**Background**

A consumer electronics brand sells to travellers and first-time pilots. It wants a folding GPS camera quadcopter under its own name, made under contract. The aircraft flies with the brand's present remote control, which fixes the radio bands: control at 2.4 GHz, picture over 5 GHz Wi-Fi. The remote is not part of this job.

**Goals**

- Takeoff mass of 249 g with battery, under the 250 g line in many countries' drone rules.
- 18 minutes of hover on one charge.
- Full thrust of 5.6 N in total, for gusts and for stopping a descent.
- A camera that looks from level to straight down on command, and keeps the horizon level in banks of up to 25 degrees.
- Folded, it fits a pouch of 160 x 120 x 65 mm. It folds by hand with nothing taken off, and stays open in flight.
- It holds its place by satellite outdoors, and also indoors.
- Control and live picture to 250 m in the open.

**Constraints**

- 60,000 aircraft a year.
- Ex-works cost of at most 55 US dollars, with battery and without remote.
- Dry weather, 0 to 40 °C.
- It survives a fall of 1 m on to a wooden floor.
- The owner changes the battery without tools, charges it by USB-C, and replaces a damaged blade with a screwdriver.
- The battery's housing is rated V-0 to UL 94.
- The maker is a contract manufacturer with a toolroom, moulding, machining, painting, circuit assembly and final assembly. Its suppliers offer stamping, die casting, extrusion, composites, springs, turned and headed parts, rubber, film, cells, motors, optics and radio modules.

---

**What the rotors and hinges must carry**

Hover takes 0.249 x 9.81 / 4 = 0.61 N from each rotor. Full thrust is 1.4 N each, 2.3 times that. The motor sits 83.5 mm from its hinge, so full thrust bends the hinge by 1.4 x 83.5 = 117 N mm.

**Eighteen minutes from 249 g**

1. **Rotors of 140 mm.** Air passes the disc at √(0.61 / (2 x 1.225 x 0.0154)) = 4.0 m/s, an ideal 2.5 W per rotor. A 100 mm rotor would need 3.4 W for the same lift. The blade, 65 mm from its screw, still lies along the arm when folded.

2. **Direct-drive brushless motors.** Hover takes about 8 mN m at 6,700 rpm and full thrust about 18 mN m at 10,200 rpm, both still to be tested. The chosen 1503 outrunner is rated at 9 mN m continuous and 18 peak. Small geared brushed motors cost less, but their brushes and gears wear.

3. **Two 1,800 mAh cells in series.** They hold 7.4 x 1.8 = 13.3 Wh. At an estimated 38 W that lasts 21 minutes, so 18 minutes uses 86 %. A single cell of equal energy would double the hover current from 5 to 10 A, and give four times the heat in the same wires.

**Four long arms in a small pouch**

4. **Front arms high, rear arms low.** Their undersides stand at 34 and 9 mm. The front arms fold back over the rear ones, whose blades reach about 30 mm. Arms at one height would have to lie side by side, and a second 18 mm motor pod on each flank would take the folded width from 107 to about 143 mm.

5. **Upright hinge pins with a sprung detent.** Thrust acts along the pin, so it cannot fold the arm. The motor's reaction can: with these directions of rotation it pushes every arm toward folded, with up to 18 N mm. A spring presses a cam on to 45-degree flanks about 3 mm from the axis. Its 22 N gives 22 x 3 = 66 N mm before friction, and presses the arm against a solid stop. A plain friction hinge would lose its hold as it wears.

6. **Moulded channel arms in PA6-GF30.** The beam is 10 wide, 11 high and 1.2 thick, open below, so the wires are laid in and covered. They pass round the hinge hub inside the eye. A carbon tube would be light, but needs a fitting at each end. One arm shape and its mirror image serve diagonal corners. The front and rear versions differ in their covers, and the front cover carries the leg with its antenna.

7. **Blades free on shoulder screws.** Spin pulls them straight, and a struck blade can swing away. One screw changes a blade.

**A steady picture at low cost**

8. **Tilt and roll by two 2 g servos.** Tilt runs from 25 degrees up to straight down, 115 of the servo's 120 degrees; roll covers 30 each way. Even a 10 g head with its centre 10 mm off the axis needs only 1 mN m, against 15 available. Gimbal motors with encoders run more smoothly, but the cost aim decides for servos.

9. **Four hollow silicone dampers.** At an estimated 0.26 N/mm each, under a gimbal of about 15 g, the vertical mode is √(1040 / 0.015) / 2π = 42 Hz. The hovering rotors shake at 6,700 / 60 = 112 Hz.

**A body that closes over its hinges**

10. **A stepped seam at the top of the hinge slots.** The arms drop into the lower body from above, and the top shell then holds the pins' upper ends. The lower body is PC-ABS, since it carries the stops and detents; the top shell is ABS.

11. **A battery that slides in from the tail.** It is a closed V-0 sleeve with a latch lever underneath. The same finger that frees the latch pulls the pack. Its plug is off centre, so an upturned pack makes no contact.

12. **Electronics placed by what disturbs them.**
   - The main board lies under the battery on soft grommets.
   - Satellite receiver and compass sit on posts under the nose roof, ahead of the battery leads.
   - A downward flow camera holds position indoors.
   - The two antennas stand in the front legs, one for each band.
   - The 1.2 W video module heats a black aluminium sheet of 29 cm² over both faces. With 10 W/m²K in still air it rises by 1.2 / (10 x 0.0029) = 41 K.

**How the pieces are made**

- Shells, battery tray, arms, covers, blades, camera parts, battery housing and the acetal detent cams are injection moulded; 60,000 sets a year repay the steel. Walls are mostly 1.0 to 1.5 mm, with draft.
- Slides are kept to the lower body's nose window, the yoke's drums, the roll housing's ears and the battery latch.
- The dampers are pressed in silicone.
- The main board and the battery board are FR4, with their parts reflowed in circuit assembly.
- Hinge pins and blade screws are cold headed. Springs are coiled in stainless steel.
- The heat spreader is stamped and anodised. Hinge shims and camera bezel are die cut from film.
- Motors, servos, cells, camera, radio and satellite modules, connectors and small screws are bought.

**Order of assembly**

1. Screw the motor to its arm, lay the wires, close the cover. Insert spring and cam, then press in the pin, which keeps both captive.
2. Snap dampers and gimbal plate into the lower body; drop in the arms with a slack loop of wire at each hinge.
3. Set in the main board, solder the twelve phase wires from above, and screw down the battery tray.
4. Add receiver and nose lamps. Close the top shell with ten screws from below.
5. Screw the gimbal to its plate from below, plug in the leads, close the belly cover.
6. Fit blades by hand of rotation, then the battery.

For service, the gimbal comes off as a unit by two screws and three plugs, once the belly cover is open.

**Check against the brief**

- **249 g:** not shown until the masses of all pieces, wires and board parts are summed. Only 1 g is left to the legal line, and cells 1.5 % over their 66 g use it up; any excess must come off the shells. To be confirmed by weighing, batch by batch.
- **18 minutes:** 21 minutes by calculation; to be tested.
- **5.6 N:** 4 x 1.4 N by calculation, but at 18 of the motor's 18 mN m, so without margin; to be tested. If it takes more, a stronger motor is needed.
- **Camera:** travel met in hover, in banks and in forward flight, with 90 degrees of tilt down, 25 up and 30 of roll each way. In forward flight the nose dips, and without travel above level the view would sink with it; the flight software must hold the dip to the same 25 degrees. The front rotors turn ahead of the lens. With the head 25 degrees up in a bank of 25, the nearest blade tip lies 59 mm ahead of it, 29 to the side and 23 above: √(29² + 23²) / 59 = 0.63, or 32 degrees off its axis. The lens takes in 60 degrees over the diagonal, so 30 to each corner; one of 120 would show the rotors even when level, where they come to 51. The aircraft's nose reaches 6 mm ahead of the lens and 25 above it, 77 degrees up, and so stays 77 - 25 = 52 off the axis. Smoothness to be tested.
- **Folded size:** met, about 145 x 107 x 58 mm over the blades, in a pouch of 160 x 120 x 65.
- **Folding and staying open:** met, with 66 N mm of detent against 18.
- **Position hold, and 250 m of range:** to be tested. The radios match the remote's two bands; its protocol must be had from the brand.
- **Fall of 1 m:** 0.249 x 9.81 x 1 = 2.4 J; to be tested.
- **0 to 40 °C, dry:** to be tested. The video module standing still on a hot day is the worst case: its sheet then reaches 40 + 41 = 81 °C. The module's limit and the ABS ribs under the sheet must be checked against that; the sheet nearly fills the belly, so the remedy is to run the module at lower power on the ground.
- **Battery and blades:** met; latch by hand, USB-C, one screw per blade.
- **V-0 housing:** met if the grades of sleeve, cap, power button and light guide are rated V-0 at 1.0 mm, and the socket's PA6 at 0.75. Button, guide and socket fill openings in the housing, where plain ABS, PC and PA6 would miss the rating.
- **Cost:** not costed, so the 55 dollars stay open until parts, moulds and labour are priced. Servos, shared arms and bought modules serve it.

**Weak spots**

- The camera head clears the floor by only 8 mm when level, by 7 mm when it looks up, and by 6 mm on its way down; at full roll the yoke's drums clear it by about 2 mm. Grass can touch them. If the brand wants starts from grass, legs and feet must grow.
- The rear arms have to fold first, since the front legs pass over their place.
- There is no yaw axis, so quick turns show in the picture.
- In backward flight and in braking the nose rises, and the tilt, which ends at 90 degrees, stops short of straight down by as much. This miss is unsolved: 25 degrees of rise would take 25 + 90 + 25 = 140 degrees of travel, so a servo with more than 120.
- The 60-degree lens takes in less of the scene than a wide one, and shows any shake larger.
- Changing an arm means opening the body and unsoldering its wires.
- Motors and hinges are unsealed.

design.py (build123d, millimetres) builds the pieces and their assembly, and ends with product, the parts list, where each made piece names the folder of its shop programs. Its other words: bodies: what moves as one, the first standing still; joins: how the copies of a body hold; joints: a tree, each at 0 in the pose drawn; after: joints that move first; holds_by: the pair that keeps a setting, or hand, or load; stops: copies that meet at the end of a range; followers: pushed along until they touch; springs: their two ends; cables: drawn only; order: each copy with the way it comes from, and how far; show: about six seconds of the product at work; comes_out: pulls right out; in_place: wound, tied or threaded where it sits; limbs: a latch, tab or flap that bends as part of its piece; yearly: how many are made in a year; spec: the ratings, loads, sizes and flows of such a product; drives: what moves each axis; tools: tool points with their payload; balances: it walks, flies, swims or balances. Part 1 of 3:

FILE: design.py
"""Folding GPS camera quadcopter of 249 g, without its remote control. The nose points to -y; +x is the aircraft's left."""

import math
from functools import cache

from build123d import *


# ---- Moulding
WALL, THIN, FLOOR = 1.2, 1.0, 1.5
DRAFT, CORE_DRAFT = 1.5, 0.6
TUB_DRAFT, CHEEK_DRAFT, SLEEVE_DRAFT = 2.7, 7, 0.55
RUNNING_PLAY = 0.2

# ---- Thread-forming screws: 1.7 x 6 in the body, 1.4 x 5 in arms, camera and modules
BIG_PILOT, BIG_CLEAR, BIG_WELL, BIG_BOSS, BIG_DEPTH = 1.35, 1.9, 3.6, 3.8, 5.5
SMALL_PILOT, SMALL_CLEAR, SMALL_WELL, SMALL_BOSS, SMALL_DEPTH = 1.1, 1.6, 3.1, 3.2, 4.7

# ---- Hinges: place of the pin and of the arm's underside, the open arm's angle from x, and how far it folds
FRONT_HINGE, FRONT_ANGLE, FRONT_FOLD = (28, -35.5, 34), 27.7, 118
REAR_HINGE, REAR_ANGLE, REAR_FOLD = (26.5, 30.2, 9), 31.5, 120
# Heights over the arm's underside
CHEEK_BOTTOM, SEAT, SLOT_BOTTOM, EYE_BOTTOM, EYE_TOP, SLOT_TOP = -0.6, 1.9, 2.9, 3.1, 9.3, 9.5
# The pin is pressed into the arm up to its step, and keeps cam and spring in. Its head turns in the lower cheek, its tip in the upper
PIN_D, PIN_STEP_D, PIN_HEAD_D, PIN_PLAY, PIN_PRESS = 2.5, 3, 3.8, 0.1, 0.025
PIN_BOTTOM, PIN_NECK, PIN_STEP, PIN_TOP = -0.5, 1.7, 4.4, 12.4
EYE_R, WIRE_WAY, HUB_R, SLEEVE_D, WIRE_EXIT = 6.2, 1.1, 4.2, 4.3, (135, 262)
# Detent: at either end the cam's two ridges lean on flanks of 45 degrees and press the arm on its stop. With 22 N of spring, 30 N on the crest,
# it holds 110 to 150 N mm greased, and pulls the arm home from 12 degrees
CAM_D, CAM_THICK = 6.2, 1.2
RIDGE_HIGH, RIDGE_TIP, RIDGE_REACH, RIDGE_SUNK, NOTCH_DEEP = 0.9, 0.6, 4, 0.7, 1
SPRING_D, SPRING_WIRE, SPRING_FREE, SPRING_COILS = 6.1, 0.8, 6.8, 2
CAM_AT, EYE_ROOF, SPRING_SEAT, LUG_WIDE = SEAT + RIDGE_HIGH - RIDGE_SUNK, EYE_TOP - WALL, EYE_TOP - THIN, RIDGE_TIP + 2 * RIDGE_HIGH
SPRING_LENGTH = SPRING_SEAT - CAM_AT - CAM_THICK
SHIM_D, SHIM_BORE = 12, 3

# ---- Arm: x runs out from the pin, y toward the outer side
MOTOR_AT = (83.4, 4.4)
BEAM_WIDTH, BEAM_HIGH = 10, 11
BEAM_IN, BEAM_OUT = MOTOR_AT[1] - BEAM_WIDTH / 2, MOTOR_AT[1] + BEAM_WIDTH / 2
NECK_KINK, NECK_ROOT = (13.6, BEAM_OUT), (0, 5.2)
RAMP_AT, RAMP_SKEW, RAMP_RUN = 12.2, 20, 1.6
POD_D, POD_HIGH, POD_BLEND, MOTOR_SEAT = 18, 9, 6, 7
DIMPLE_AT, DIMPLE_D = (7.6, 1.9), 1.4
COVER_START, COVER_SCREWS, COVER_BOSS, COVER_PLAY = 21, (26, 46, 66), 2.5, 0.1
WIRE_LANE, WIRE_GRIPS, NECK_RIB = BEAM_OUT - 2.6, (36, 56), (7.5, 2.4)
LEG_OFFSET, LEG_LEAN, LEG_TOP, LEG_TIP, LEG_SOLE = 3.6, 0.6, (7, 7.6), (3.4, 4.2), 4
LEG_PAD, LEG_SCREW_AT = 2.4, (1.6, 5.6)  # the leg stands on a pad with two screws of its own
ANTENNA_D, ANTENNA_CORE, ANTENNA_LONG, ANTENNA_AT = 1.4, 1, 30, (MOTOR_AT[0] + LEG_OFFSET + LEG_LEAN, 0, 1.5 - FRONT_HINGE[2])

# ---- Motor: heights over its seat
BELL_D, BELL_BOTTOM, BELL_TOP = 17, 2.5, 8.3
BASE_D, BASE_HIGH, MOTOR_PCD = 15.4, 2, 10  # motor seat: 3 x M1.6 on a circle of 10
MOTOR_SCREWS = [(MOTOR_PCD / 2 * math.cos(a), MOTOR_PCD / 2 * math.sin(a)) for a in map(math.radians, (0, 120, 240))]
SHAFT_D, BEARING_AT = 2, 0.9
LEAD_HOLE_AT = -5.4

# ---- Blade: x runs out from its screw, heights over the bell
PIVOT_R, ROOT_D, ROOT_HIGH = 4.8, 6.2, 5.2  # blade seat: 2 x M1.6, 9.6 apart
SHOULDER_D, SHOULDER_LONG, HEAD_D, HEAD_HIGH, THREAD_LONG = 2.8, 3.7, 4.2, 1.3, 2.15
BLADE_THREAD, BLADE_PITCH, RECESS_DEEP = 1.6, 0.35, 1
# Stations: x, leading edge y and z, trailing edge y and z, thickness
BLADE = [(1.6, 2.1, 4.2, -2.1, 3.3, 1.5), (5, 4.2, 4.6, -4.2, 2.4, 1.4), (11, 6, 5.3, -6.7, 0.9, 1.35), (19, 7, 5.3, -8.6, -0.2, 1.25),
         (29, 6.9, 4.3, -9.5, -0.8, 1.15), (40, 6.2, 3.1, -9.3, -1.1, 1.05), (50, 5.2, 2, -7.9, -1, 0.95), (58, 4.2, 1.2, -5.9, -0.7, 0.9),
         (65, 3, 0.5, -3, -0.4, 0.9)]
BLADE_SWING = 124.5  # each way, until it meets its twin
BLADE_NOSE, BLADE_TAIL = 0.2, 0.3  # the lands at the round nose and at the trailing edge, where the mould parts
BLADE_FILL = (1.5, 0.8)  # this far from the trailing edge it is still this thick, so that it fills

# ---- Body. Plans are the left half, nose first: x, y, corner radius
NOSE_SEAM = 47
FRONT_SEAM, REAR_SEAM = FRONT_HINGE[2] + SLOT_TOP, REAR_HINGE[2] + SLOT_TOP
NOSE_FLOOR, TUB_FLOOR = FRONT_HINGE[2] + CHEEK_BOTTOM, REAR_HINGE[2] + CHEEK_BOTTOM
SEAM = [(-72, NOSE_SEAM), (-49, FRONT_SEAM), (-21.5, FRONT_SEAM), (14.5, REAR_SEAM)]
SPINE_PLAN = [(0, -88.4, 55), (18.9, -83.5, 4), (21, -48, 500), (20.3, 46, 5.5), (0, 52.6, 45)]
CHEEK_PLAN = [(0, -90, 65), (22.2, -84.2, 2.6), (26.4, -55, 220), (26, -26.4, 3), (17, -21.8, 0)]
FRONT_SHOULDER_PLAN = [(20, -48.6, 0), (34.5, -45.3, 3.5), (34.5, -29.4, 4), (17, -20.5, 0)]
REAR_SHOULDER_PLAN = [(19, 14.2, 0), (33.7, 24.5, 3.5), (32.5, 34, 14), (26.2, 42.2, 14), (15.5, 49.7, 10), (0, 52.6, 45)]
CHIN_PLAN = [(0, -86, 90), (21.5, -82, 2.4), (21.5, -40, 0)]
TUB_PLAN = [(20.4, -30.4, 3), (21.9, 20, 0)]
# Roofs are crowned both ways: height and y of the summit, radius along, radius across, edge radius
SPINE_ROOF, CHEEK_ROOF = (57.8, -24, 455, 90, 2.8), (54.2, -25, 480, 130, 2)
FRONT_SHOULDER_ROOF, REAR_SHOULDER_ROOF = (49.6, -36, 600, 290, 1.8), (28.4, 30, 600, 120, 2)
# Blends of spine and cheek, cheek and shoulder, spine and rear shoulder: from y, to y, radius
BLENDS = [(-79, -27, 1.2), (-45.2, -28.4, 2), (18, 41.5, 2)]
LIP_BOTTOM, CHIN_BOTTOM, CHIN_TAB = 44.4, 40.2, 11.4
NOSE_WINDOW = (2.8, 1, 45.9)
LAMP_X, LAMP_FRONT, LAMP_RING, LAMP_FLARE = 17.5, -87.6, 6.9, 0.5
LAMP_BASE, LAMP_D, LAMP_FLANGE, LAMP_LONG = -80.7, 5, (5.8, 1), 8.6  # 5 mm LED (T-1 3/4), leads 2.54 apart
CHEEK_UNDER, CHIN_UNDER = ((-86, LIP_BOTTOM), -47.5), ((-85, CHIN_BOTTOM), -60)  # each falls from y, z to the nose floor at y
# Shell screws, one in the nose and one behind every stop of an arm: x, y, height of the seam, height of the underside
SHELL_SCREWS = [(5, -80, NOSE_SEAM, NOSE_FLOOR), (23.8, -44.3, FRONT_SEAM, NOSE_FLOOR), (22.6, -27.9, FRONT_SEAM, NOSE_FLOOR),
                (22.3, 21.2, REAR_SEAM, TUB_FLOOR), (22.2, 39, REAR_SEAM, TUB_FLOOR)]
SPINE_RIB_X, GUIDE_X = 19.4, 12.5
BELLY_BOTTOM, FOOT_D, FOOT_AT = 2.5, 6, (9, 34.5)
BELLY_PLAN = [(18.8, -28.7, 3), (18.8, 36, 8), (0, 43, 30)]
HATCH_PLAN = [(9.5, -26.5, 1.5), (9.5, -10.6, 1.5), (16, -10.6, 1.5), (16, 26, 1.5), (9.5, 26, 1.5), (9.5, 38, 1.5)]
BELLY_SCREWS = [(14.3, -14), (15, 29.2)]
VENT_PITCH, VENT_SIZE, VENT_FIELDS = 3.4, (16, 1.6), ((1, 6), (-19, 4))  # y and count of each field
BELLY_NOTCH, BELLY_PORTS = (6, 3.4), [(10.5, -28.7, 0), (18.8, -4, 90), (18.8, 5, 90), (18.8, 14, 90), (5, 40.2, -12)]  # x, y, turn

# ---- Boards and modules
BOARD_SIZE, BOARD_Y, BOARD_Z, BOARD_THICK = (34, 66), 7.5, 19, 1
BOARD_TONGUE = (6, 2.2)
BATTERY_PAD, MOTOR_PAD_X, MOTOR_PAD_PITCH, MOTOR_PAD_Y = (1.8, -25.6), 11.2, 3.5, (-5.6, 27)
SOCKETS = {"left lamp": (6.4, -20.4), "right lamp": (-6.4, -20.4), "receiver": (3.8, -14.2), "roll": (-5.2, -14.2), "video": (0, -8), "flow": (0, 36),
           "tilt": (0, -20.4), "antenna": (-13.8, 3)}
SOCKET_HIGH, BEAD_SIZE, BAROMETER_AT, BAROMETER_FOAM = 2.9, (2.2, 9.2, 1.2), (3, 28), (4.4, 4.4, 3)
BOARD_POSTS = [(12.5, -21), (12.5, 36)]
SPIGOT_D, GROMMET_NECK, GROMMET_D, GROMMET_LIP = 3.4, 4.6, 6.2, 0.8
POST_TOP = BOARD_Z + BOARD_THICK + GROMMET_LIP
MODULE_Z, MODULE_THICK = 8.3, 0.8
VIDEO_Y, VIDEO_SIZE, VIDEO_SCREWS = 1, (26, 22), [(-10.8, -5), (10.8, 5)]
SPREADER_PLAN = [(10.8, -25.5, 2), (10.8, -10, 1), (16.5, -10, 2), (16.5, 25, 2), (10.8, 25, 1), (10.8, 37, 2)]
SPREADER_SLOTS, SPREADER_WINDOW = (-22.4, -19, -15.6, 28.6, 32), (17.4, 8.4)
SPREADER_HOLE, SPREADER_Z, SPREADER_THICK, PAD_THICK = 3.5, 5.2, 0.5, 0.8
FLOW_Y, FLOW_SIZE, FLOW_SCREW_X, FLOW_LAMP_X = 19, (28, 10), 11.8, 6.5
GPS_Y, GPS_Z, GPS_SIZE, GPS_POST = -53, 49.5, (26, 20), (10.8, 7)

# ---- Battery: its z runs forward from the sleeve's rear rim
PACK_WIDE, PACK_HIGH, PACK_R, PACK_LONG = 34, 24, 2.5, 69
PACK_REAR, PACK_Z, BAY_PLAY = 46, 36.5, 0.3
CAP_DEEP, CAP_BULGE, CAP_STEP, WELD_RIDGE = 7, 48, (0.5, 1.2), 0.35
# The latch is a lever under the sleeve. A finger lifts its ribbed end with about 5 N, against the thumb on the cap, and the two pull the battery
LATCH_WIDE, LATCH_THICK, LATCH_ROOT, LATCH_TIP, LATCH_FOOT, LATCH_PRESS = 16, 1.8, 20, -6.3, 5, 4.9
LATCH_DROP, GRIP_RIBS, GRIP_LIP = (1.3, 2.45), (-1.6, -3.2), 1.3  # its back lies this far under the sleeve, at root and tip
BARB_AT, BARB_HIGH, BARB_RAMP = 2.6, 1.4, 2.8
CATCH_TOP, CATCH_LONG, FINGER_WIDE = 20.3, 2.6, 20
CATCH_Y = PACK_REAR - BARB_AT + BAY_PLAY
CELL_SIZE, CELL_START, CELL_GAP, END_PAD = (29.5, 9, 58), 6.3, 2, 1.2
TAB_X, TAB_SIZE, STRAP_THICK = 9.2, (7.6, 6, 0.2), 0.2
PACK_BOARD_SIZE, PACK_BOARD_AT, PACK_SCREW_AT = (29, 20), 3.6, (11.6, -6.6)
BUTTON_AT, BUTTON_D, USB_AT = (0, 1), 5, (0, -6)
BUTTON_SEAT, BUTTON_SUNK, BUTTON_PLAY, BUTTON_STEM = -3.6, 0.3, 0.3, 3
SWITCH_HIGH, SWITCH_TRAVEL, PLUNGER_D, PLUNGER_LONG, USB_HIGH = 1.6, 0.25, 1.5, 1.1, 9.25
GAUGE_AT, GAUGE_PITCH, GAUGE_D = (0, 7), 5, 1.6
CELL_PADS = {"plus": (12.2, 7.7), "minus": (7.2, -7.5), "middle": (-11.8, 6.4), "thermistor": (-13.2, -2.4)}
PACK_OUTLETS = {"plus": (12.6, 0), "minus": (9.4, 0)}
PLUG_SIZE, PLUG_Y = (12, 5), -3  # two-pole blade connector, off centre so that an upturned pack makes no contact
PLUG_Z = PACK_Z + PLUG_Y
TRAY_FLOOR = PACK_Z - PACK_HIGH / 2
TRAY_FRONT, TRAY_WALL = PACK_REAR - PACK_LONG - BAY_PLAY, 1.4

# ---- Camera: the z of head and yoke runs forward from the tilt axis, their y up
TILT_Y, TILT_Z = -76, 18.3
HEAD_WIDE, HEAD_R, SNOUT_HIGH, SNOUT_LONG, SNOUT_SEAM = 21, 10.3, 17.3, 9.5, (1.6, 0.2)
BEZEL_SIZE, BEZEL_R, BEZEL_THICK, LENS_X, LENS_D, LENS_WINDOW = (17.4, 13.8), 2.2, 0.5, 3.6, 8.4, 9
HEAD_BACK, HEAD_SCREW_Y, HEAD_SCREW_SEAT, SENSOR_SIZE, SENSOR_AT = 13.2, 6.8, -1.2, 8.5, 4.3
SERVO_SIZE, SERVO_FACE, SERVO_RIBS = (8.2, 16, 14.5), -7.7, (-5.4, 5)  # 2 g micro servo, output half its width from one end
SERVO_TAIL = SERVO_SIZE[1] - SERVO_SIZE[0] / 2
OUTPUT_D, OUTPUT_FLAT, OUTPUT_LONG, JOURNAL_D = 3, 1, 3.3, 5.6
DRUM_D, DRUM_IN, DRUM_OUT, DRUM_CAP = 16.2, 11.1, 17.3, 1.5
JOURNAL_END = 8.7
LEAD_SLOT, PLUG_SLOT = 2.4, (9.6, 1.6)
YOKE_HIGH, YOKE_BAR, YOKE_BACK, ARCH_R = 14.4, -14.6, -20, 11.2
ROLL_FACE, ROLL_BEARING, ROLL_PLAY, HOUSING_LONG = -52, 6.5, 0.15, 9
EAR_AT, EAR_D, EAR_TOP, EAR_THICK, EAR_SOCKET = (8.4, -52.6), 5.6, 23.4, 2.2, 0.6
# Four hollow balls stand inside the nose, round the gimbal's centre of mass. All six modes lie under 79 Hz, 0.7 of the hovering rotors' 112
DAMPERS, DAMPER_SEAT, HANGER_D, HANGER_HOLE = [(12, -74), (16, -53)], 39.5, 3.4, 6.2
DAMPER_D, DAMPER_HIGH, DAMPER_WALL, DAMPER_NECK, DAMPER_LIP, DAMPER_SHOULDER = 9.5, 5.5, 0.5, 4.4, 5.8, 5.2
PLATE_Z, PLATE_THICK = DAMPER_SEAT + DAMPER_HIGH, FLOOR


# ---------------------------------------------------------------- Shapes that the mouldings share


def slope(degrees):
    return math.tan(math.radians(degrees))


def whole(half):
    """A plan from its left half."""
    return half + [(-x, y, r) for x, y, r in reversed(half) if x]


def pairs(places):
    """Each place on the left, and its twin on the right."""
    return [(side * x, *rest) for x, *rest in places for side in (1, -1)]


def oblong(wide, long, r, x=0, y=0):
    return [(x + i * wide / 2, y + j * long / 2, r) for i, j in ((1, -1), (1, 1), (-1, 1), (-1, -1))]


def outline(corners, z=0, inset=0):
    """The closed line through corners (x, y, radius) at height z, moved inward by inset."""
    points = [Vector(x, y, z) for x, y, _ in corners]
    way = math.copysign(1, sum(a.cross(b).Z for a, b in zip(points, points[1:] + points[:1])))
    edges, ends = [], []
    for k, (point, corner) in enumerate(zip(points, corners)):
        come, go = (point - points[k - 1]).normalized(), (points[(k + 1) % len(points)] - point).normalized()
        turn = math.atan2(come.cross(go).Z, come.dot(go)) * way
        inward = Vector(0, 0, way).cross(come + go).normalized()
        point = point + inward * (inset / math.cos(turn / 2))
        r = math.copysign(max(corner[2] - math.copysign(1, turn) * inset, 0.1), turn) if corner[2] else 0
        reach = r * math.tan(turn / 2)
        ends.append((point - come * reach, point + inward * (r / math.cos(turn / 2) - r), point + go * reach, r))
    for (start, middle, end, r), after in zip(ends, ends[1:] + ends[:1]):
        edges += [Edge.make_three_point_arc(start, middle, end)] if r else []
        edges.append(Edge.make_line(end, after[0]))
    return Wire(edges)


def taper(corners, z0, z1, angle=CORE_DRAFT, inset=0, true_at=None):
    """A drafted prism that narrows from z0 to z1; the plan holds at z0, or at true_at."""
    rate = slope(angle) / math.copysign(1, z1 - z0)
    at = z0 if true_at is None else true_at
    return Solid.make_loft([outline(corners, z, inset + (z - at) * rate) for z in sorted((z0, z1))], ruled=True)


def prism(corners, z0, z1, inset=0):
    return Solid.extrude(Face(outline(corners, z0, inset)), (0, 0, z1 - z0))


def post(x, y, z0, z1, d, angle=CORE_DRAFT):
    """A round boss or core pin, d across at z0, that narrows toward z1."""
    plane = Plane((x, y, z0), z_dir=(0, 0, z1 - z0))
    if not angle:
        return Solid.make_cylinder(d / 2, abs(z1 - z0), plane)
    return Solid.make_cone(d / 2, d / 2 - abs(z1 - z0) * slope(angle), abs(z1 - z0), plane)


def boss(x, y, tip, root, d):
    """A boss that is d across at its tip, and grows toward its root."""
    return post(x, y, tip, root, d, -CORE_DRAFT)


def pilot(x, y, mouth, floor, d):
    """The cored hole of a thread-forming screw or pin, with its lead-in."""
    way = math.copysign(1, floor - mouth)
    r, lead = d / 2, 0.3
    return Pos(x, y) * turned([(0, mouth - way * 0.1), (r + lead + 0.1, mouth - way * 0.1), (r, mouth + way * lead),
                               (r - abs(floor - mouth) * slope(0.55), floor), (0, floor)])


def across(points, half=60):
    """A side view (y, z), drawn out along x."""
    return Solid.extrude(Face(Wire.make_polygon([(-half, y, z) for y, z in points])), (2 * half, 0, 0))


def turned(points):
    """A half section (r, z), turned about z."""
    return Solid.revolve(Face(Wire.make_polygon([(r, 0, z) for r, z in points])), 360, Axis.Z)


def fuse(first, *others):
    return first.fuse(*others).clean().solid()


def eased(solid, radius, axis_end=-1):
    """The solid with the edge of its top (-1) or bottom (0) face rounded."""
    face = sorted(solid.faces(), key=lambda f: f.normal_at().Z)[axis_end]
    return solid.fillet(radius, face.edges())


def crowned(plan, z0, true_at, roof, inset):
    """A drafted plan under a roof that is crowned along and across, with a rounded edge."""
    top, y, along, over, edge = roof
    centre, r, half = Vector(0, y, top - over), over - inset, 45
    rise = math.sqrt(r * r - half * half)
    arc = Edge.make_three_point_arc(centre + (-half, 0, rise), centre + (0, 0, r), centre + (half, 0, rise))
    sides = Wire.make_polygon([arc @ 1, (half, y, -20), (-half, y, -20), arc @ 0], close=False)
    axis = Axis((0, y, top - along), (1, 0, 0))
    under = Solid.revolve(Face(Wire([arc, *sides.edges()])).rotate(axis, -15), 30, axis)
    return eased((taper(whole(plan), z0, top + 1, DRAFT, inset, true_at) & under).solid(), edge - inset)


def d_bore(z0, z1, play=0.05):
    """The servo's output shaft with its flat toward +y, or the socket for it."""
    return (post(0, 0, z0, z1, OUTPUT_D + 2 * play, 0.5 if play else 0) - taper(oblong(6, 4, 0, y=OUTPUT_FLAT + play + 2), z0, z1, -0.5 if play else 0)).solid()


# ---------------------------------------------------------------- The four corners


class Corner:
    """One arm with its hinge and rotor. hand: 1 for B, which turns anticlockwise from above; -1 for A."""

    def __init__(self, name, side, front, rotor, blades):
        x, y, self.z = FRONT_HINGE if front else REAR_HINGE
        angle = -FRONT_ANGLE if front else REAR_ANGLE
        self.name, self.side, self.front, self.x, self.y = name, side, front, side * x, y
        self.hand = -side if front else side
        self.heading = angle if side > 0 else 180 - angle
        self.fold = FRONT_FOLD if front else REAR_FOLD
        self.spin, self.swings = rotor, blades
        self.arm = Location((self.x, y, self.z), (0, 0, self.heading))
        self.beam = self.arm * Pos(0, self.hand * MOTOR_AT[1])
        self.motor = self.beam * Pos(MOTOR_AT[0], 0, MOTOR_SEAT)
        self.rotor = Location(self.motor.position, (0, 0, rotor))
        self.pivots = [self.rotor * Rot(0, 0, turn) * Pos(PIVOT_R, 0, BELL_TOP) for turn in (0, 180)]
        self.blades = [pivot * Rot(0, 0, swing) for pivot, swing in zip(self.pivots, blades)]

    def spot(self, x, y, z=0, folded=False):
        """Where a point of arm B, or its twin on arm A, lies in the product."""
        return tuple((self.arm * Rot(0, 0, -self.hand * self.fold * folded) * Pos(x, self.hand * y, z)).position)


CORNERS = [Corner("front left", 1, True, -45, (-91, -72)), Corner("front right", -1, True, -40, (8, -7)),
           Corner("rear left", 1, False, -14, (-9, -35)), Corner("rear right", -1, False, 52, (4, -5))]


# ---------------------------------------------------------------- Body


def below_seam():
    """All that lies under the stepped seam between top shell and lower body."""
    return across([(-120, NOSE_SEAM), *SEAM, (80, REAR_SEAM), (80, -20), (-120, -20)])


def lamp_axes():
    """Their z runs forward from the lamp's base."""
    return [Pos(x, LAMP_BASE, NOSE_SEAM) * Rot(90, 0, 0) for x in (LAMP_X, -LAMP_X)]


def lamp_rings():
    """Each flares into the nose."""
    r, front = LAMP_RING / 2, LAMP_BASE - LAMP_FRONT
    flare = [(r + LAMP_FLARE * share ** 2, front - 0.3 - share * 4) for share in (0, 0.5, 1)]
    rim = Wire.make_polygon([(x, 0, z) for x, z in (flare[2], (r + LAMP_FLARE, -THIN), (0, -THIN), (0, front), (r - 0.3, front), flare[0])], close=False)
    ring = Solid.revolve(Face(Wire([*rim.edges(), Edge.make_three_point_arc(*((x, 0, z) for x, z in flare))])), 360, Axis.Z)
    return [axis * Rot(0, 0, 90) * ring for axis in lamp_axes()]


def lamp_beds(skin, way):
    """They fill the corner behind each ring, up (1) or down (-1) to the shell."""
    long = LAMP_BASE + THIN - LAMP_FRONT
    plans = [oblong(LAMP_RING + 2 * LAMP_FLARE + 0.3, long, 0, x, LAMP_FRONT + long / 2 + 0.2) for x in (LAMP_X, -LAMP_X)]
    return [taper(plan, NOSE_SEAM - way, NOSE_SEAM + way * 8, -CORE_DRAFT) & skin for plan in plans]


def lamp_seats():
    """The lamp's flange lies in a groove, and the wall behind it passes its leads."""
    r, flange, front = LAMP_D / 2 + 0.05, LAMP_FLANGE[0] / 2 + 0.1, LAMP_BASE - LAMP_FRONT + 0.5
    seat = turned([(0, -2), (2, -2), (2, 0), (flange, 0), (flange, LAMP_FLANGE[1] + 0.15), (r, LAMP_FLANGE[1] + 0.15), (r, front), (0, front)])
    return [axis * Rot(0, 0, 90) * seat for axis in lamp_axes()]


def blend(wall, roof, start, end, radius):
    """It fills the crease on the left where a roof meets a wall, and fades out at both ends."""
    def hit(body, at, way):
        return min((point for point, _ in body.find_intersection_points(Axis(at, way))), key=lambda point: point.dot(Vector(way)))

    def section(y, r):
        z = hit(roof, (SPINE_PLAN[2][0], y, 80), (0, 0, -1)).Z
        corner = hit(roof, (hit(wall, (60, y, z), (-1, 0, 0)).X, y, 80), (0, 0, -1))
        upper, lower, sunk = hit(wall, (60, y, corner.Z + r), (-1, 0, 0)), hit(roof, (corner.X + r, y, 80), (0, 0, -1)), Vector(-0.05, 0, -0.05)
        arc = Edge.make_three_point_arc(upper + sunk, corner + (upper + lower - corner * 2) * 0.31 + sunk, lower + sunk)
        return Wire([arc, *Wire.make_polygon([arc @ 1, corner + sunk * 10, arc @ 0], close=False).edges()])
    return Solid.make_loft([section(start + (end - start) * k / 6, radius * share) for k, share in enumerate((0.25, 0.85, 1, 1, 1, 0.85, 0.25))])


@cache
def top_skin(inset):
    """Spine, cheeks and the four shoulders, or the room that lies inset within them."""
    low = REAR_SEAM - 1 - inset
    spine, cheeks = crowned(SPINE_PLAN, low, REAR_SEAM, SPINE_ROOF, inset), crowned(CHEEK_PLAN, low + 22, NOSE_SEAM - 2, CHEEK_ROOF, inset)
    front, rear = crowned(FRONT_SHOULDER_PLAN, low + 23, FRONT_SEAM, FRONT_SHOULDER_ROOF, inset), crowned(REAR_SHOULDER_PLAN, low, REAR_SEAM, REAR_SHOULDER_ROOF, inset)
    blends = [] if inset else [blend(*bodies, *sizes) for bodies, sizes in zip(((spine, cheeks), (cheeks, front), (spine, rear)), BLENDS)]
    return fuse(spine, cheeks, front, rear, *blends, *(left.mirror(Plane.YZ) for left in blends))


def battery_door():
    """The notch in the tail that the battery slides through."""
    half, top = PACK_WIDE / 2 + BAY_PLAY, PACK_Z + PACK_HIGH / 2 + BAY_PLAY
    foot = half + (top - REAR_SEAM + 1) * slope(CORE_DRAFT)
    return Plane.XZ * prism([(foot, REAR_SEAM - 1, 0), (half, top, PACK_R), (-half, top, PACK_R), (-foot, REAR_SEAM - 1, 0)], -PACK_REAR + 4, -PACK_REAR - 9)


def in_roof(roof, x, y):
    """The height of the middle of a roof's wall."""
    top, summit, along, over, _ = roof
    return top - (y - summit) ** 2 / (2 * along) - x * x / (2 * over) - WALL / 2


def roof_over(x, y):
    return REAR_SHOULDER_ROOF if y > 0 else SPINE_ROOF if abs(x) < SPINE_PLAN[2][0] else CHEEK_ROOF


def pin_ribs(c):
    """Ribs tie the pin's upper seat to the shoulder's walls, and bear the shim: one lies along the open arm, where thrust tips the eye."""
    inner = c.side * SPINE_RIB_X
    plans = [oblong(WALL, 30, 0, c.x, c.y), oblong(abs(c.x - inner), WALL, 0, (c.x + inner) / 2, c.y),
             [(*c.spot(x, y)[:2], 0) for x, y, _ in oblong(12, WALL, 0, 6)]]
    if c.front:  # these carry the spine's wall on
        plans += [oblong(WALL, 26, 0, inner, c.y + 2), oblong(2, 2 * THIN, 0, inner + c.side, SHELL_SCREWS[2][1])]
    return [taper(plan, c.z + SLOT_TOP - 0.5, c.z + SLOT_TOP + 14, -CORE_DRAFT) & top_skin(WALL / 2) for plan in plans]


def battery_guides():
    """Two ribs under the roof follow the sleeve's taper, and press its nose down on to the plug."""
    top, front = PACK_Z + PACK_HIGH / 2 + BAY_PLAY, PACK_REAR - PACK_LONG
    over = across([(front, top - PACK_LONG * slope(SLEEVE_DRAFT)), (PACK_REAR, top), (PACK_REAR + 9, top), (PACK_REAR + 9, 70), (front - 9, 70)])
    return [taper(oblong(THIN, 120, 0, x), top - 1, SPINE_ROOF[0], -CORE_DRAFT) & over & top_skin(WALL / 2) for x in (GUIDE_X, -GUIDE_X)]


def make_top_shell():
    screws = pairs(SHELL_SCREWS)
    with BuildPart() as shell:
        add(top_skin(0))
        add(top_skin(WALL), mode=Mode.SUBTRACT)
        # Screw bosses, and the upper seats of the hinge pins
        columns = [boss(x, y, seam - 0.5, in_roof(roof_over(x, y), x, y) + WALL, BIG_BOSS) & top_skin(WALL / 2) for x, y, seam, _ in screws]
        columns += [boss(c.x, c.y, c.z + SLOT_TOP - 0.5, in_roof(FRONT_SHOULDER_ROOF if c.front else REAR_SHOULDER_ROOF, c.x, c.y), PIN_D + 2.5) for c in CORNERS]
        add(columns + lamp_rings() + lamp_beds(top_skin(WALL / 2), 1))
        add([*battery_guides(), *(rib for c in CORNERS for rib in pin_ribs(c))])
        holes = [pilot(x, y, seam, in_roof(roof_over(x, y), x, y) - WALL / 2, BIG_PILOT) for x, y, seam, _ in screws]
        holes += [pilot(c.x, c.y, c.z + SLOT_TOP, c.z + PIN_TOP + 0.3, PIN_D + PIN_PLAY + 0.04) for c in CORNERS]
        holes += [post(c.x, c.y, c.z + SLOT_TOP + 1, in_roof(REAR_SHOULDER_ROOF, c.x, c.y) - WALL / 2, PIN_D - 0.6) for c in CORNERS if not c.front]
        add([below_seam(), battery_door(), *lamp_seats(), *holes], mode=Mode.SUBTRACT)
    return shell.part


def over_nose_floor(start, end, inset):
    """All that lies over an underside which falls from start (y, z) to the level of the nose floor at y = end."""
    rate = (start[1] - NOSE_FLOOR) / (end - start[0])
    lift, floor = inset * math.hypot(1, rate), inset * FLOOR / WALL
    knee = end + (lift - floor) / rate
    return across([(start[0] - 10, start[1] + lift + 10 * rate), (knee, NOSE_FLOOR + floor), (0, NOSE_FLOOR + floor), (0, 70), (start[0] - 10, 70)])


def nose_part(plan, angle, under, inset):
    solid = (taper(whole(plan), NOSE_SEAM + 1 + inset, NOSE_FLOOR - 1, angle, inset, NOSE_SEAM - 1) & over_nose_floor(*under, inset)).solid()
    if inset:
        return solid
    floors = [f for f in solid.faces() if f.normal_at().Z < -0.8]
    return solid.fillet(0.9, [e for f in floors for e in f.edges() if sum(e.is_same(o) for g in floors for o in g.edges()) == 1])


def tub_part(plan, top, bottom, angle, true_at, inset):
    solid = taper(whole(plan), top + inset, bottom + inset * FLOOR / WALL, angle, inset, true_at)
    return solid if inset else eased(solid, 1.5, 0)


@cache
def finger_recess(grow=0):
    """The hollow in the tail, through which a finger reaches the battery's latch."""
    return taper(oblong(FINGER_WIDE, 20, 2, y=CATCH_Y + CATCH_LONG + 10), TRAY_FLOOR + 1, TUB_FLOOR - 1, -CORE_DRAFT, -grow, REAR_SEAM)


@cache
def lower_skin(inset):
    """Nose tray, chin, shoulders and tub, or the room that lies inset within them."""
    return fuse(nose_part(CHEEK_PLAN, CHEEK_DRAFT, CHEEK_UNDER, inset), nose_part(CHIN_PLAN, TUB_DRAFT, CHIN_UNDER, inset),
                tub_part(FRONT_SHOULDER_PLAN, NOSE_SEAM + 1, NOSE_FLOOR, DRAFT, FRONT_SEAM, inset),
                tub_part(TUB_PLAN, NOSE_SEAM + 1, TUB_FLOOR, TUB_DRAFT, NOSE_SEAM - 2, inset),
                tub_part(REAR_SHOULDER_PLAN, REAR_SEAM + 2, TUB_FLOOR, DRAFT, REAR_SEAM, inset) - finger_recess(inset))


def hinge_slot(c):
    """What the arm's neck sweeps. The two ends of the slot are its stops, open and folded."""
    lean = EYE_BOTTOM * slope(DRAFT)
    root, kink = Vector(NECK_ROOT), Vector(NECK_KINK)
    stop = [tuple(root + (kink - root) * share + Vector(0, -lean))[:2] for share in (0, 0.45)]
    open_side = [c.spot(*stop[0]), c.spot(*stop[1]), c.spot(stop[1][0] + 3.5, stop[1][1] + 6.5), c.spot(18, 8), c.spot(16, -10)]
    folded_side = [c.spot(17, BEAM_IN + lean, folded=True), c.spot(0, BEAM_IN + lean, folded=True)]
    floor, top = c.z + SLOT_BOTTOM, c.z + SLOT_TOP + 0.5
    return fuse(taper([(x, y, 0) for x, y, _ in open_side + folded_side], floor, top, -CORE_DRAFT), post(c.x, c.y, floor, top, 2 * (EYE_R + RUNNING_PLAY), -CORE_DRAFT))


def hinge_seat(c):
    """The cam's ridges ride over its rim. One flank of each notch holds the arm open, the other holds it folded."""
    half = (180 - c.fold) / 2
    wedge = [(0, 0, 0), *((2 * HUB_R, way * 2 * HUB_R * slope(half), 0) for way in (-1, 1))]
    notch = taper(wedge, SEAT + 0.1, SEAT - NOTCH_DEEP, 45, -RIDGE_TIP / 2, SEAT - RIDGE_SUNK)
    return c.arm * (boss(0, 0, SEAT, 0, 2 * HUB_R) - [Rot(0, 0, turn + c.hand * half) * notch for turn in (90, 270)])


def screw_wells(grow=0):
    """The wells of the shell screws, from below."""
    return [boss(x, y, seam - WALL + grow, under - 3, BIG_WELL + 2 * grow) for x, y, seam, under in pairs(SHELL_SCREWS)]


def nose_window(reach=5):
    wide, high, z = NOSE_WINDOW
    return Plane.XZ * taper(oblong(wide, high, 0.45, y=z), 86.5, 86.5 + reach, -CORE_DRAFT)


def stop_rib(c, folded):
    """Backs the open or the folded stop against the shoulder's wall and a screw's cup."""
    plan = ((7.2, 0), (14, 0), (14, -4), (7.2, -4)) if folded else ((1.6, 5), (6.2, 5.6), (6, 12), (1.6, 12))
    rib = taper([(*c.spot(x, y, folded=folded)[:2], 0) for x, y in plan], c.z + SLOT_TOP + 0.5, c.z, -CORE_DRAFT)
    return rib & tub_part(FRONT_SHOULDER_PLAN if c.front else REAR_SHOULDER_PLAN, c.z + SLOT_TOP + 1, c.z + CHEEK_BOTTOM, DRAFT, c.z + SLOT_TOP, WALL / 2)


def receiver_posts():
    return pairs([(GPS_POST[0], GPS_Y + way * GPS_POST[1]) for way in (1, -1)])


def damper_wells(grow=0):
    """The hollows under the dampers' seats, in which their lips lie."""
    return [boss(x, y, DAMPER_SEAT - FLOOR + grow, NOSE_FLOOR - 1, DAMPER_LIP + 0.5 + 2 * grow) for x, y in pairs(DAMPERS)]


def damper_hole(x, y, mouth, way):
    """Its chamfer leads the damper's lip in."""
    r = DAMPER_NECK / 2
    return Pos(x, y, mouth) * turned([(0, -way * 0.1), (r + 0.4, -way * 0.1), (r, way * 0.3), (r, way * (FLOOR + 0.1)), (0, way * (FLOOR + 0.1))])


def make_lower_body():
    floor, screws = TUB_FLOOR + WALL / 2, pairs(SHELL_SCREWS)
    with BuildPart() as body:
        add([lower_skin(0), taper(oblong(CHIN_TAB, 3, 0.6, y=-84.3), LIP_BOTTOM + 1, CHIN_BOTTOM + 0.2, TUB_DRAFT)])
        add(lower_skin(WALL), mode=Mode.SUBTRACT)
        # Cups for the shell screws
        cups = [boss(x, y, seam + 0.5, under + WALL / 2, BIG_WELL + 2 * THIN) for x, y, seam, under in screws]
        seats = [boss(x, y, DAMPER_SEAT, NOSE_FLOOR, DAMPER_LIP + 0.5 + 2 * THIN) for x, y in pairs(DAMPERS)]
        add([*(cup & over_nose_floor(*CHIN_UNDER, WALL / 2) for cup in cups[:2] + seats), *cups[2:], *lamp_rings(), *lamp_beds(lower_skin(WALL / 2), -1)])
        add([stop_rib(c, folded) for c in CORNERS for folded in (False, True)])
        add(below_seam(), mode=Mode.INTERSECT)
        add([*lamp_seats(), *screw_wells(), *damper_wells(), nose_window(), *map(hinge_slot, CORNERS)], mode=Mode.SUBTRACT)
        # Hinge seats, posts of main board and receiver, bosses of the belly cover
        posts = [fuse(boss(x, y, BOARD_Z - GROMMET_LIP, floor, SPIGOT_D + 1), post(x, y, BOARD_Z - 1, POST_TOP, SPIGOT_D)) for x, y in pairs(BOARD_POSTS)]
        posts += [boss(x, y, GPS_Z, NOSE_FLOOR + WALL / 2, SMALL_BOSS) for x, y in receiver_posts()]
        posts += [boss(x, y, TUB_FLOOR + BIG_DEPTH + THIN, floor, BIG_BOSS) for x, y in pairs(BELLY_SCREWS)]
        add([*map(hinge_seat, CORNERS), *posts])
        holes = [pilot(c.x, c.y, c.z + SEAT, c.z + CHEEK_BOTTOM - 0.1, PIN_HEAD_D + PIN_PLAY + 0.04) for c in CORNERS]
        holes += [pilot(x, y, POST_TOP, POST_TOP - BIG_DEPTH - 3, BIG_PILOT) for x, y in pairs(BOARD_POSTS)]
        holes += [pilot(x, y, GPS_Z, GPS_Z - SMALL_DEPTH - 1, SMALL_PILOT) for x, y in receiver_posts()]
        holes += [pilot(x, y, TUB_FLOOR, TUB_FLOOR + BIG_DEPTH, BIG_PILOT) for x, y in pairs(BELLY_SCREWS)]
        holes += [post(x, y, seam - 2, seam + 1, BIG_CLEAR, 0) for x, y, seam, _ in screws]
        holes += [damper_hole(x, y, DAMPER_SEAT, -1) for x, y in pairs(DAMPERS)]
        holes += [post(x, y, NOSE_FLOOR - 1, NOSE_FLOOR + 2, HANGER_HOLE, 0) for x, y in pairs([EAR_AT])]
        add([*holes, prism(whole(HATCH_PLAN), TUB_FLOOR - 1, TUB_FLOOR + FLOOR + 0.2)], mode=Mode.SUBTRACT)
    return body.part


def belly_skin(inset):
    return eased(taper(whole(BELLY_PLAN), TUB_FLOOR + inset, BELLY_BOTTOM + inset, TUB_DRAFT, inset, TUB_FLOOR), 2.2 - inset, 0)


def belly_wells(grow=0):
    return [boss(x, y, TUB_FLOOR - WALL + grow, BELLY_BOTTOM - 1, BIG_WELL + 2 * grow) for x, y in pairs(BELLY_SCREWS)]


def belly_notches():
    """The first lets the camera's leads in. Air enters at the front and the sides, runs along the heat spreader, and leaves at the tail."""
    def notch(wide):
        return taper(oblong(wide, 5, 0), TUB_FLOOR - BELLY_NOTCH[1], TUB_FLOOR + 1, -3)
    ports = [Pos(side * x, y) * Rot(0, 0, side * turn) * notch(BELLY_NOTCH[0]) for x, y, turn in BELLY_PORTS for side in (1, -1)]
    return [Pos(0, BELLY_PLAN[0][1]) * notch(BELLY_NOTCH[0] + 2), *ports]


def module_screws():
    return [(x, VIDEO_Y + y) for x, y in VIDEO_SCREWS] + pairs([(FLOW_SCREW_X, FLOW_Y)])


def make_belly_cover():
    """Carries the video module over its vents, and the flow camera."""
    floor = BELLY_BOTTOM + WALL / 2
    with BuildPart() as cover:
        add(belly_skin(0))
        add(belly_skin(THIN), mode=Mode.SUBTRACT)
        add([boss(x, y, TUB_FLOOR, floor, BIG_WELL + 2 * THIN) for x, y in pairs(BELLY_SCREWS)])
        add([boss(x, y, MODULE_Z, floor, SMALL_BOSS) for x, y in module_screws()])
        add([taper(oblong(THIN, FLOW_Y + 9, 0, x, (FLOW_Y - 9) / 2), floor, SPREADER_Z) for x, in pairs([(VIDEO_SCREWS[1][0],)])])
        add([*belly_wells(), *belly_notches()], mode=Mode.SUBTRACT)
        add([post(x, y, BELLY_BOTTOM, TUB_FLOOR + 1, BIG_CLEAR, 0) for x, y in pairs(BELLY_SCREWS)], mode=Mode.SUBTRACT)
        for x, y in module_screws():
            add(pilot(x, y, MODULE_Z, MODULE_Z - SMALL_DEPTH, SMALL_PILOT), mode=Mode.SUBTRACT)
        with BuildSketch(Plane.XY.offset(BELLY_BOTTOM)):
            for y, count in VENT_FIELDS:
                with Locations((0, y)), GridLocations(1, VENT_PITCH, 1, count):
                    SlotOverall(*VENT_SIZE)
            with Locations((0, FLOW_Y)):
                Circle(3.2)
            with Locations(*pairs([(FLOW_LAMP_X, FLOW_Y)])):
                Circle(1.7)
        extrude(amount=WALL, mode=Mode.SUBTRACT)
    return cover.part


def tray_wells(grow=0):
    return [boss(x, y, POST_TOP + WALL - grow, TRAY_FLOOR + 1, BIG_WELL + 2 * grow) for x, y in pairs(BOARD_POSTS)]


def tray_plan():
    half = PACK_WIDE / 2 + BAY_PLAY + THIN
    return whole([(half, TRAY_FRONT - TRAY_WALL, 1.3), (half, PACK_REAR - 5, 0), (PACK_WIDE / 2, PACK_REAR - 4, 0), (PACK_WIDE / 2, PACK_REAR + 2.5, 0),
                  (0, PACK_REAR + 6.4, 45)])


def latch_way():
    """The slot in the tray's floor that the latch slides in."""
    front = PACK_REAR - LATCH_ROOT - LATCH_FOOT - 0.5
    return taper(oblong(LATCH_WIDE + 1, 40, 1, y=front + 20), CATCH_TOP, TRAY_FLOOR + 2, -CORE_DRAFT)

def make_battery_tray():
    """The floor, rails and front wall of the battery bay. Its tail closes the door under the battery."""
    under, half = TRAY_FLOOR - THIN, PACK_WIDE / 2 + BAY_PLAY
    wall_top, rail_end = PLUG_Z + PLUG_SIZE[1] / 2, PACK_REAR - 6
    with BuildPart() as tray:
        add(prism(tray_plan(), under, TRAY_FLOOR))
        add(taper(tray_plan(), under, wall_top))
        # Rails and runners follow the sleeve's taper, and lead its socket on to the plug
        narrow = PACK_LONG * slope(SLEEVE_DRAFT)
        bay = whole([(half - narrow - 0.1, TRAY_FRONT, 0.3), (half - 0.1, PACK_REAR + 10, 0)])
        add(taper(bay, TRAY_FLOOR, wall_top + 1, -CORE_DRAFT), mode=Mode.SUBTRACT)
        runner = across([(TRAY_FRONT - 0.5, under), (TRAY_FRONT - 0.5, TRAY_FLOOR + narrow), (rail_end, TRAY_FLOOR + 0.05), (rail_end, under)], WALL / 2)
        add([Pos(x, 0) * runner for x in (GUIDE_X, -GUIDE_X)])
        # The rails brace the front wall against the hand that pushes the battery home, and fall away behind it
        add(across([(TRAY_FRONT + 4, wall_top + 1), (TRAY_FRONT + 14, TRAY_FLOOR + 4), (rail_end, TRAY_FLOOR + 4), (rail_end + 1, TRAY_FLOOR),
                    (PACK_REAR + 10, TRAY_FLOOR), (PACK_REAR + 10, wall_top + 1)]), mode=Mode.SUBTRACT)
        add(taper(oblong(PLUG_SIZE[0] + 0.1, 4, 0, y=TRAY_FRONT), PLUG_Z - PLUG_SIZE[1] / 2, wall_top + 1, -CORE_DRAFT), mode=Mode.SUBTRACT)
        apron = taper(tray_plan(), under, REAR_SEAM + 0.1) - (taper(tray_plan(), under + 1, REAR_SEAM - 1, -CORE_DRAFT, THIN + 0.2) - finger_recess(WALL))
        add(apron & taper(oblong(PACK_WIDE - 0.4, 12, 0, y=CATCH_Y + 7), under, REAR_SEAM))
        # The catch of the latch, and a lip by which it leans on the tail
        add(taper(oblong(FINGER_WIDE + 1, CATCH_LONG + 1, 0, y=CATCH_Y + (CATCH_LONG + 1) / 2), under, REAR_SEAM + 0.1, true_at=CATCH_TOP))
        add(prism(oblong(LATCH_WIDE, WALL + 0.1, 0, y=CATCH_Y + (WALL + 0.1) / 2), REAR_SEAM - 1.2, CATCH_TOP))
        add([finger_recess(), latch_way()], mode=Mode.SUBTRACT)
        add([boss(x, y, POST_TOP, under, GROMMET_D - 0.4) for x, y in pairs(BOARD_POSTS)])
        add(tray_wells(), mode=Mode.SUBTRACT)
        add([post(x, y, POST_TOP - 1, TRAY_FLOOR, BIG_CLEAR, 0) for x, y in pairs(BOARD_POSTS)], mode=Mode.SUBTRACT)
        with BuildSketch(Plane.XY.offset(under)):
            with Locations((0, 0.5)), GridLocations(12, 18.4, 2, 2):
                RectangleRounded(10, 16.4, 2)
        extrude(amount=THIN, mode=Mode.SUBTRACT)
    return tray.part


# ---------------------------------------------------------------- Arms and hinges


def pod_outline(start, inset, z):
    """Beam and pod in plan about the beam's middle line, blended into each other. start: the corners at the root, from the outer side."""
    half, r, blend = BEAM_WIDTH / 2 - inset, POD_D / 2 - inset, POD_BLEND + inset
    centre, edges = Vector(MOTOR_AT[0], 0, z), []
    back = math.sqrt((r + blend) ** 2 - (half + blend) ** 2)
    for side in (1, -1):
        pivot, foot = centre + Vector(-back, side * (half + blend)), centre + Vector(-back, side * half)
        touch = centre + (pivot - centre) * (r / (r + blend))
        edges.append((foot, pivot + ((foot + touch) / 2 - pivot).normalized() * blend, touch))
    outer, inner = edges
    root = Wire.make_polygon([outer[0], *(Vector(x, y, z) for x, y in start), inner[0]], close=False)
    return Wire([*root.edges(), Edge.make_three_point_arc(*inner), Edge.make_three_point_arc(inner[2], centre + Vector(r, 0), outer[2]),
                 Edge.make_three_point_arc(*outer[::-1])])


def beam(inset, z0, z1, angle=DRAFT):
    """Neck, beam and pod as one drafted body."""
    def level(z):
        t = inset + z * slope(angle)
        rate = (NECK_KINK[1] - NECK_ROOT[1]) / (NECK_KINK[0] - NECK_ROOT[0])
        drop, half = t * math.hypot(1, rate), BEAM_WIDTH / 2 - t
        return pod_outline([(NECK_KINK[0] + (drop - t) / rate, half), (NECK_ROOT[0], NECK_ROOT[1] - MOTOR_AT[1] - drop), (NECK_ROOT[0], -half)], t, z)
    return Pos(0, MOTOR_AT[1]) * Solid.make_loft([level(z0), level(z1)], ruled=True)


def ramp(neck, full, run, beyond, shift=0):
    """What the neck lacks above or below the beam: a skew ramp from the neck's level to the beam's."""
    side = [(-30, neck), (shift, neck), (shift + run, full), (shift + run, beyond), (-30, beyond)]
    return Pos(RAMP_AT, BEAM_IN) * Rot(0, 0, RAMP_SKEW - 90) * across(side, 45)


def arm_skin(inset):
    """The arm from outside, or its channel; the eye is left to make_arm_b."""
    top, x, y = BEAM_HIGH - inset, *MOTOR_AT
    solid = beam(inset, -2 * inset, top)
    if not inset:
        solid = eased(solid, 0.7)
    dish = turned([(0, POD_HIGH - inset), (POD_D / 2 + 0.3 + inset / 2, POD_HIGH - inset), (POD_D / 2 + 3.3 + inset / 2, top + 1), (0, top + 1)])
    solid -= [ramp(EYE_TOP - inset, top + 0.5, RAMP_RUN * 1.3, top + 2, inset / 2), Pos(x, y) * dish]
    if inset:
        solid -= post(x, y, MOTOR_SEAT - inset, top + 2, BASE_D + 0.2 + 2 * inset, -2)
    return solid.solid()


def under_neck():
    return ramp(EYE_BOTTOM, 0, 3 * RAMP_RUN, -5, 1)


def wire_notch():
    """The back of the eye is open. The wires lie round the hub, and leave it early when the arm is open, late when it is folded."""
    first, last = WIRE_EXIT
    rim = [(*tuple(Vector(2 * EYE_R, 0).rotate(Axis.Z, first + (last - first) * k / 2))[:2], 0) for k in range(3)]
    return taper([(0, 0, 0), *rim], EYE_BOTTOM - 1, EYE_ROOF - 0.3, 1)


def wire_slot(x, y, top, wide):
    return taper(oblong(4, wide, 0, x, y), EYE_BOTTOM - 1, top, 0.5)


def leg_screws():
    return [(LEG_SCREW_AT[0], side * LEG_SCREW_AT[1]) for side in (1, -1)]


def make_arm_b():
    x, y = MOTOR_AT
    roof = EYE_ROOF
    with BuildPart() as arm:
        add(arm_skin(0))
        add(post(0, 0, EYE_BOTTOM, EYE_TOP, 2 * EYE_R, CORE_DRAFT))
        add([arm_skin(WALL), post(0, 0, 0, roof + 0.05, 2 * (HUB_R + WIRE_WAY) + 0.16), under_neck(), wire_notch()], mode=Mode.SUBTRACT)
        # The hub holds cam and spring round the pin's sleeve. The wires run round one side of it; a web and a rib tie the other to eye and neck
        add(boss(0, 0, CAM_AT, roof + 0.5, 2 * HUB_R - 0.1))
        add(Rot(0, 0, -55) * taper(oblong(2, WALL, 0, EYE_R - 1.4), EYE_BOTTOM, roof + 0.5, -CORE_DRAFT))
        add(taper(oblong(RAMP_AT - HUB_R + 0.6, 1.5, 0, (RAMP_AT + HUB_R - 0.6) / 2, 0.6), EYE_BOTTOM, roof + 0.5, -CORE_DRAFT))
        # A rib and a thicker roof carry the open stop's push over the wires to the pin
        add(taper(oblong(2, 6.8, 0, NECK_RIB[0] - 0.3, 3.2), EYE_BOTTOM, roof + 0.5, -CORE_DRAFT) - wire_slot(*NECK_RIB, roof, WIRE_WAY))
        add(taper([(-2, 0, 0), (RAMP_AT - 1, 0, 0), (RAMP_AT - 1, 7.9, 0), (1.5, 5.4, 0), (-2, 5.2, 0)], roof - 1.2, roof + 0.5, -CORE_DRAFT))
        add([post(0, 0, CAM_AT - 0.1, SPRING_SEAT, CAM_D + RUNNING_PLAY + 0.05),
             taper(oblong(LUG_WIDE + RUNNING_PLAY, 2 * HUB_R + 0.2, 0), CAM_AT - 0.1, PIN_STEP, true_at=PIN_STEP)], mode=Mode.SUBTRACT)
        add(boss(0, 0, PIN_STEP, SPRING_SEAT + 0.3, SLEEVE_D))
        add([post(0, 0, PIN_STEP - 1, EYE_TOP + 1, PIN_D - PIN_PRESS, 0), post(*DIMPLE_AT, EYE_TOP + 0.1, EYE_TOP - 0.3, DIMPLE_D + 0.2, 45)], mode=Mode.SUBTRACT)
        # Motor seat with its screw holes, the relief for the shaft's clip and the way for the leads
        add(post(x, y, MOTOR_SEAT, BEAM_HIGH, BASE_D + 0.2, -1), mode=Mode.SUBTRACT)
        with BuildSketch(Plane.XY.offset(MOTOR_SEAT - WALL)), Locations(MOTOR_AT):
            Circle(2)
            with Locations(*MOTOR_SCREWS):
                Circle(0.9)
            with Locations((LEAD_HOLE_AT, 0)):
                RectangleRounded(3.4, 4, 1)
        extrude(amount=WALL, mode=Mode.SUBTRACT)
        # Bosses of the cover, and the bosses and ribs that the leg's pad is drawn on to
        for at in COVER_SCREWS:
            add(boss(at, y, COVER_BOSS, BEAM_HIGH - WALL / 2, SMALL_BOSS))
            add(pilot(at, y, COVER_BOSS, COVER_BOSS + SMALL_DEPTH + 1.5, SMALL_PILOT), mode=Mode.SUBTRACT)
        for at in WIRE_GRIPS:  # cross ribs, whose slot grips the wires
            slot = wire_slot(at, WIRE_LANE, BEAM_HIGH - WALL - 1, 0.88)
            add(taper(oblong(THIN + 0.1, BEAM_WIDTH - 1.6, 0, at, y), BEAM_HIGH - WALL / 2, EYE_BOTTOM) - slot)
        for dx, dy in leg_screws():
            add(boss(x + dx, y + dy, LEG_PAD, MOTOR_SEAT - WALL / 2, SMALL_BOSS))
            add(taper(oblong(THIN, 1.8, 0, x + dx, y + dy * 1.25), MOTOR_SEAT - WALL / 2, LEG_PAD))
            add(pilot(x + dx, y + dy, LEG_PAD, MOTOR_SEAT + 0.1, SMALL_PILOT), mode=Mode.SUBTRACT)
        rib = taper(oblong(1.8, THIN + 0.2, 0, POD_D / 2 - 1.5), MOTOR_SEAT - WALL / 2, LEG_PAD)
        add([Pos(x, y) * Rot(0, 0, turn) * rib for turn in (-142, -28, 28, 142)])
    return arm.part


def make_arm_a():
    with BuildPart() as arm:
        add(make_arm_b().mirror(Plane.XZ))
    return arm.part


def cover_wells(grow=0):
    return [boss(at, 0, COVER_BOSS - THIN + grow, -1, SMALL_WELL + 2 * grow) for at in COVER_SCREWS]


def make_rear_arm_cover():
    """Closes the channel and the pod from below, flush inside their walls."""
    inset = WALL + COVER_PLAY
    half = BEAM_WIDTH / 2 - inset
    with BuildPart() as cover:
        extrude(Face(pod_outline([(COVER_START, half), (COVER_START, -half)], inset, 0)), amount=THIN, dir=(0, 0, 1))
        add([boss(at, 0, COVER_BOSS, THIN / 2, SMALL_WELL + 1.8) for at in COVER_SCREWS])
        add(cover_wells(), mode=Mode.SUBTRACT)
        add([post(at, 0, 0, COVER_BOSS + 1, SMALL_CLEAR, 0) for at in COVER_SCREWS], mode=Mode.SUBTRACT)
    return cover.part


def leg(inset, top, bottom):
    """The leg tapers from the pod to the floor, and is rounder on its outer side."""
    def level(z):
        share = -z / FRONT_HINGE[2]
        long, wide = (a + (b - a) * share for a, b in zip(LEG_TOP, LEG_TIP))
        corners = oblong(long, wide, 0, MOTOR_AT[0] + LEG_OFFSET + share * LEG_LEAN)
        return outline([(x, y, wide * (0.42 if k < 2 else 0.2)) for k, (x, y, _) in enumerate(corners)], z, inset)
    return Solid.make_loft([level(bottom), level(top)], ruled=True)


def leg_wells(grow=0):
    """They are open toward the pad's rim."""
    return [taper(oblong(SMALL_WELL, 8, 1.5, MOTOR_AT[0] + x, y + math.copysign(4 - SMALL_WELL / 2, y)), LEG_PAD - WALL + grow, -1, -CORE_DRAFT, -grow)
            for x, y in leg_screws()]


def make_front_arm_cover():
    with BuildPart() as cover:
        add(make_rear_arm_cover())
        # The pad carries the leg's knocks to the pod's ribs and two screws
        add(post(MOTOR_AT[0], 0, THIN / 2, LEG_PAD, POD_D - 2 * (WALL + COVER_PLAY) - 0.1, DRAFT))
        add([*leg_wells(), *(post(MOTOR_AT[0] + x, y, 0, LEG_PAD + 1, SMALL_CLEAR, 0) for x, y in leg_screws())], mode=Mode.SUBTRACT)
        add(eased(leg(0, THIN / 2, -FRONT_HINGE[2]), 0.4, 0))
        add(leg(THIN, LEG_PAD + 1, LEG_SOLE - FRONT_HINGE[2]), mode=Mode.SUBTRACT)
        add(post(*ANTENNA_AT, LEG_SOLE - FRONT_HINGE[2] + 0.1, ANTENNA_CORE + 0.05, -0.5), mode=Mode.SUBTRACT)  # seat of the antenna
    return cover.part


def make_detent_cam():
    """Its two lugs turn with the arm, and the ridges under them drop into the notches of the hinge seat."""
    with BuildPart() as cam:
        with BuildSketch():
            Circle(CAM_D / 2)
            Rectangle(LUG_WIDE, 2 * RIDGE_REACH)
            Circle((PIN_STEP_D + RUNNING_PLAY) / 2, mode=Mode.SUBTRACT)
        extrude(amount=CAM_THICK)
        with BuildSketch(Plane.XZ.offset(PIN_HEAD_D / 2 + RUNNING_PLAY)):
            Polygon((-RIDGE_TIP / 2, -RIDGE_HIGH), (RIDGE_TIP / 2, -RIDGE_HIGH), (LUG_WIDE / 2, 0), (-LUG_WIDE / 2, 0), align=None)
        ridge = extrude(amount=RIDGE_REACH - PIN_HEAD_D / 2 - RUNNING_PLAY)
        mirror(ridge, Plane.XZ)
    return cam.part


def make_detent_spring():
    with BuildPart() as spring:
        with BuildSketch():
            Circle(SPRING_D / 2)
            Circle(SPRING_D / 2 - SPRING_WIRE, mode=Mode.SUBTRACT)
        extrude(amount=SPRING_LENGTH)
    return spring.part


def make_hinge_shim():
    """Self-adhesive, so that it stays on the eye."""
    with BuildPart() as shim:
        with BuildSketch():
            Circle(SHIM_D / 2)
            Circle(SHIM_BORE / 2, mode=Mode.SUBTRACT)
        extrude(amount=SLOT_TOP - EYE_TOP)
    return shim.part


def pin_profile():
    head, step, shank, lead = PIN_HEAD_D / 2, PIN_STEP_D / 2, PIN_D / 2, 0.3
    return [(0, PIN_BOTTOM), (head - lead, PIN_BOTTOM), (head, PIN_BOTTOM + lead), (head, PIN_NECK), (step, PIN_NECK), (step, PIN_STEP), (shank, PIN_STEP),
            (shank, PIN_TOP - lead), (shank - lead, PIN_TOP), (0, PIN_TOP)]


def make_hinge_pin():
    """Its shank is knurled where it lies in the arm."""
    with BuildPart() as pin:
        with BuildSketch(Plane.XZ):
            Polygon(*pin_profile(), align=None)
        revolve(axis=Axis.Z)
    return pin.part


# ---------------------------------------------------------------- Rotors


def aerofoil(x, lead_y, lead_z, trail_y, trail_z, thick):
    """One station of blade B: a round nose, an arched back and a nearly flat face, which run out to a thin trailing edge."""
    lead, trail = Vector(x, lead_y, lead_z), Vector(x, trail_y, trail_z)
    up, tail = Vector(1, 0, 0).cross(lead - trail).normalized(), min(0.16, BLADE_FILL[0] / (trail - lead).length)
    # Share of the chord, thickness and camber
    rows = [(0, BLADE_NOSE, 0), (0.012, 0.5, 0), (0.06, 0.35 + thick * 0.4, 0.05), (0.38, thick, 0.22), (1 - tail, BLADE_FILL[1], 0.08), (1, BLADE_TAIL, 0)]

    def skin(way):
        points = [lead + (trail - lead) * share + up * (camber + way * high / 2) for share, high, camber in rows]
        return Edge.make_spline(points, parameters=[0, 0.07, 0.18, 0.5, 0.85, 1])
    back, face = skin(1), skin(-1)
    return Wire([back, Edge.make_line(back @ 1, face @ 1), face, Edge.make_line(face @ 0, back @ 0)])
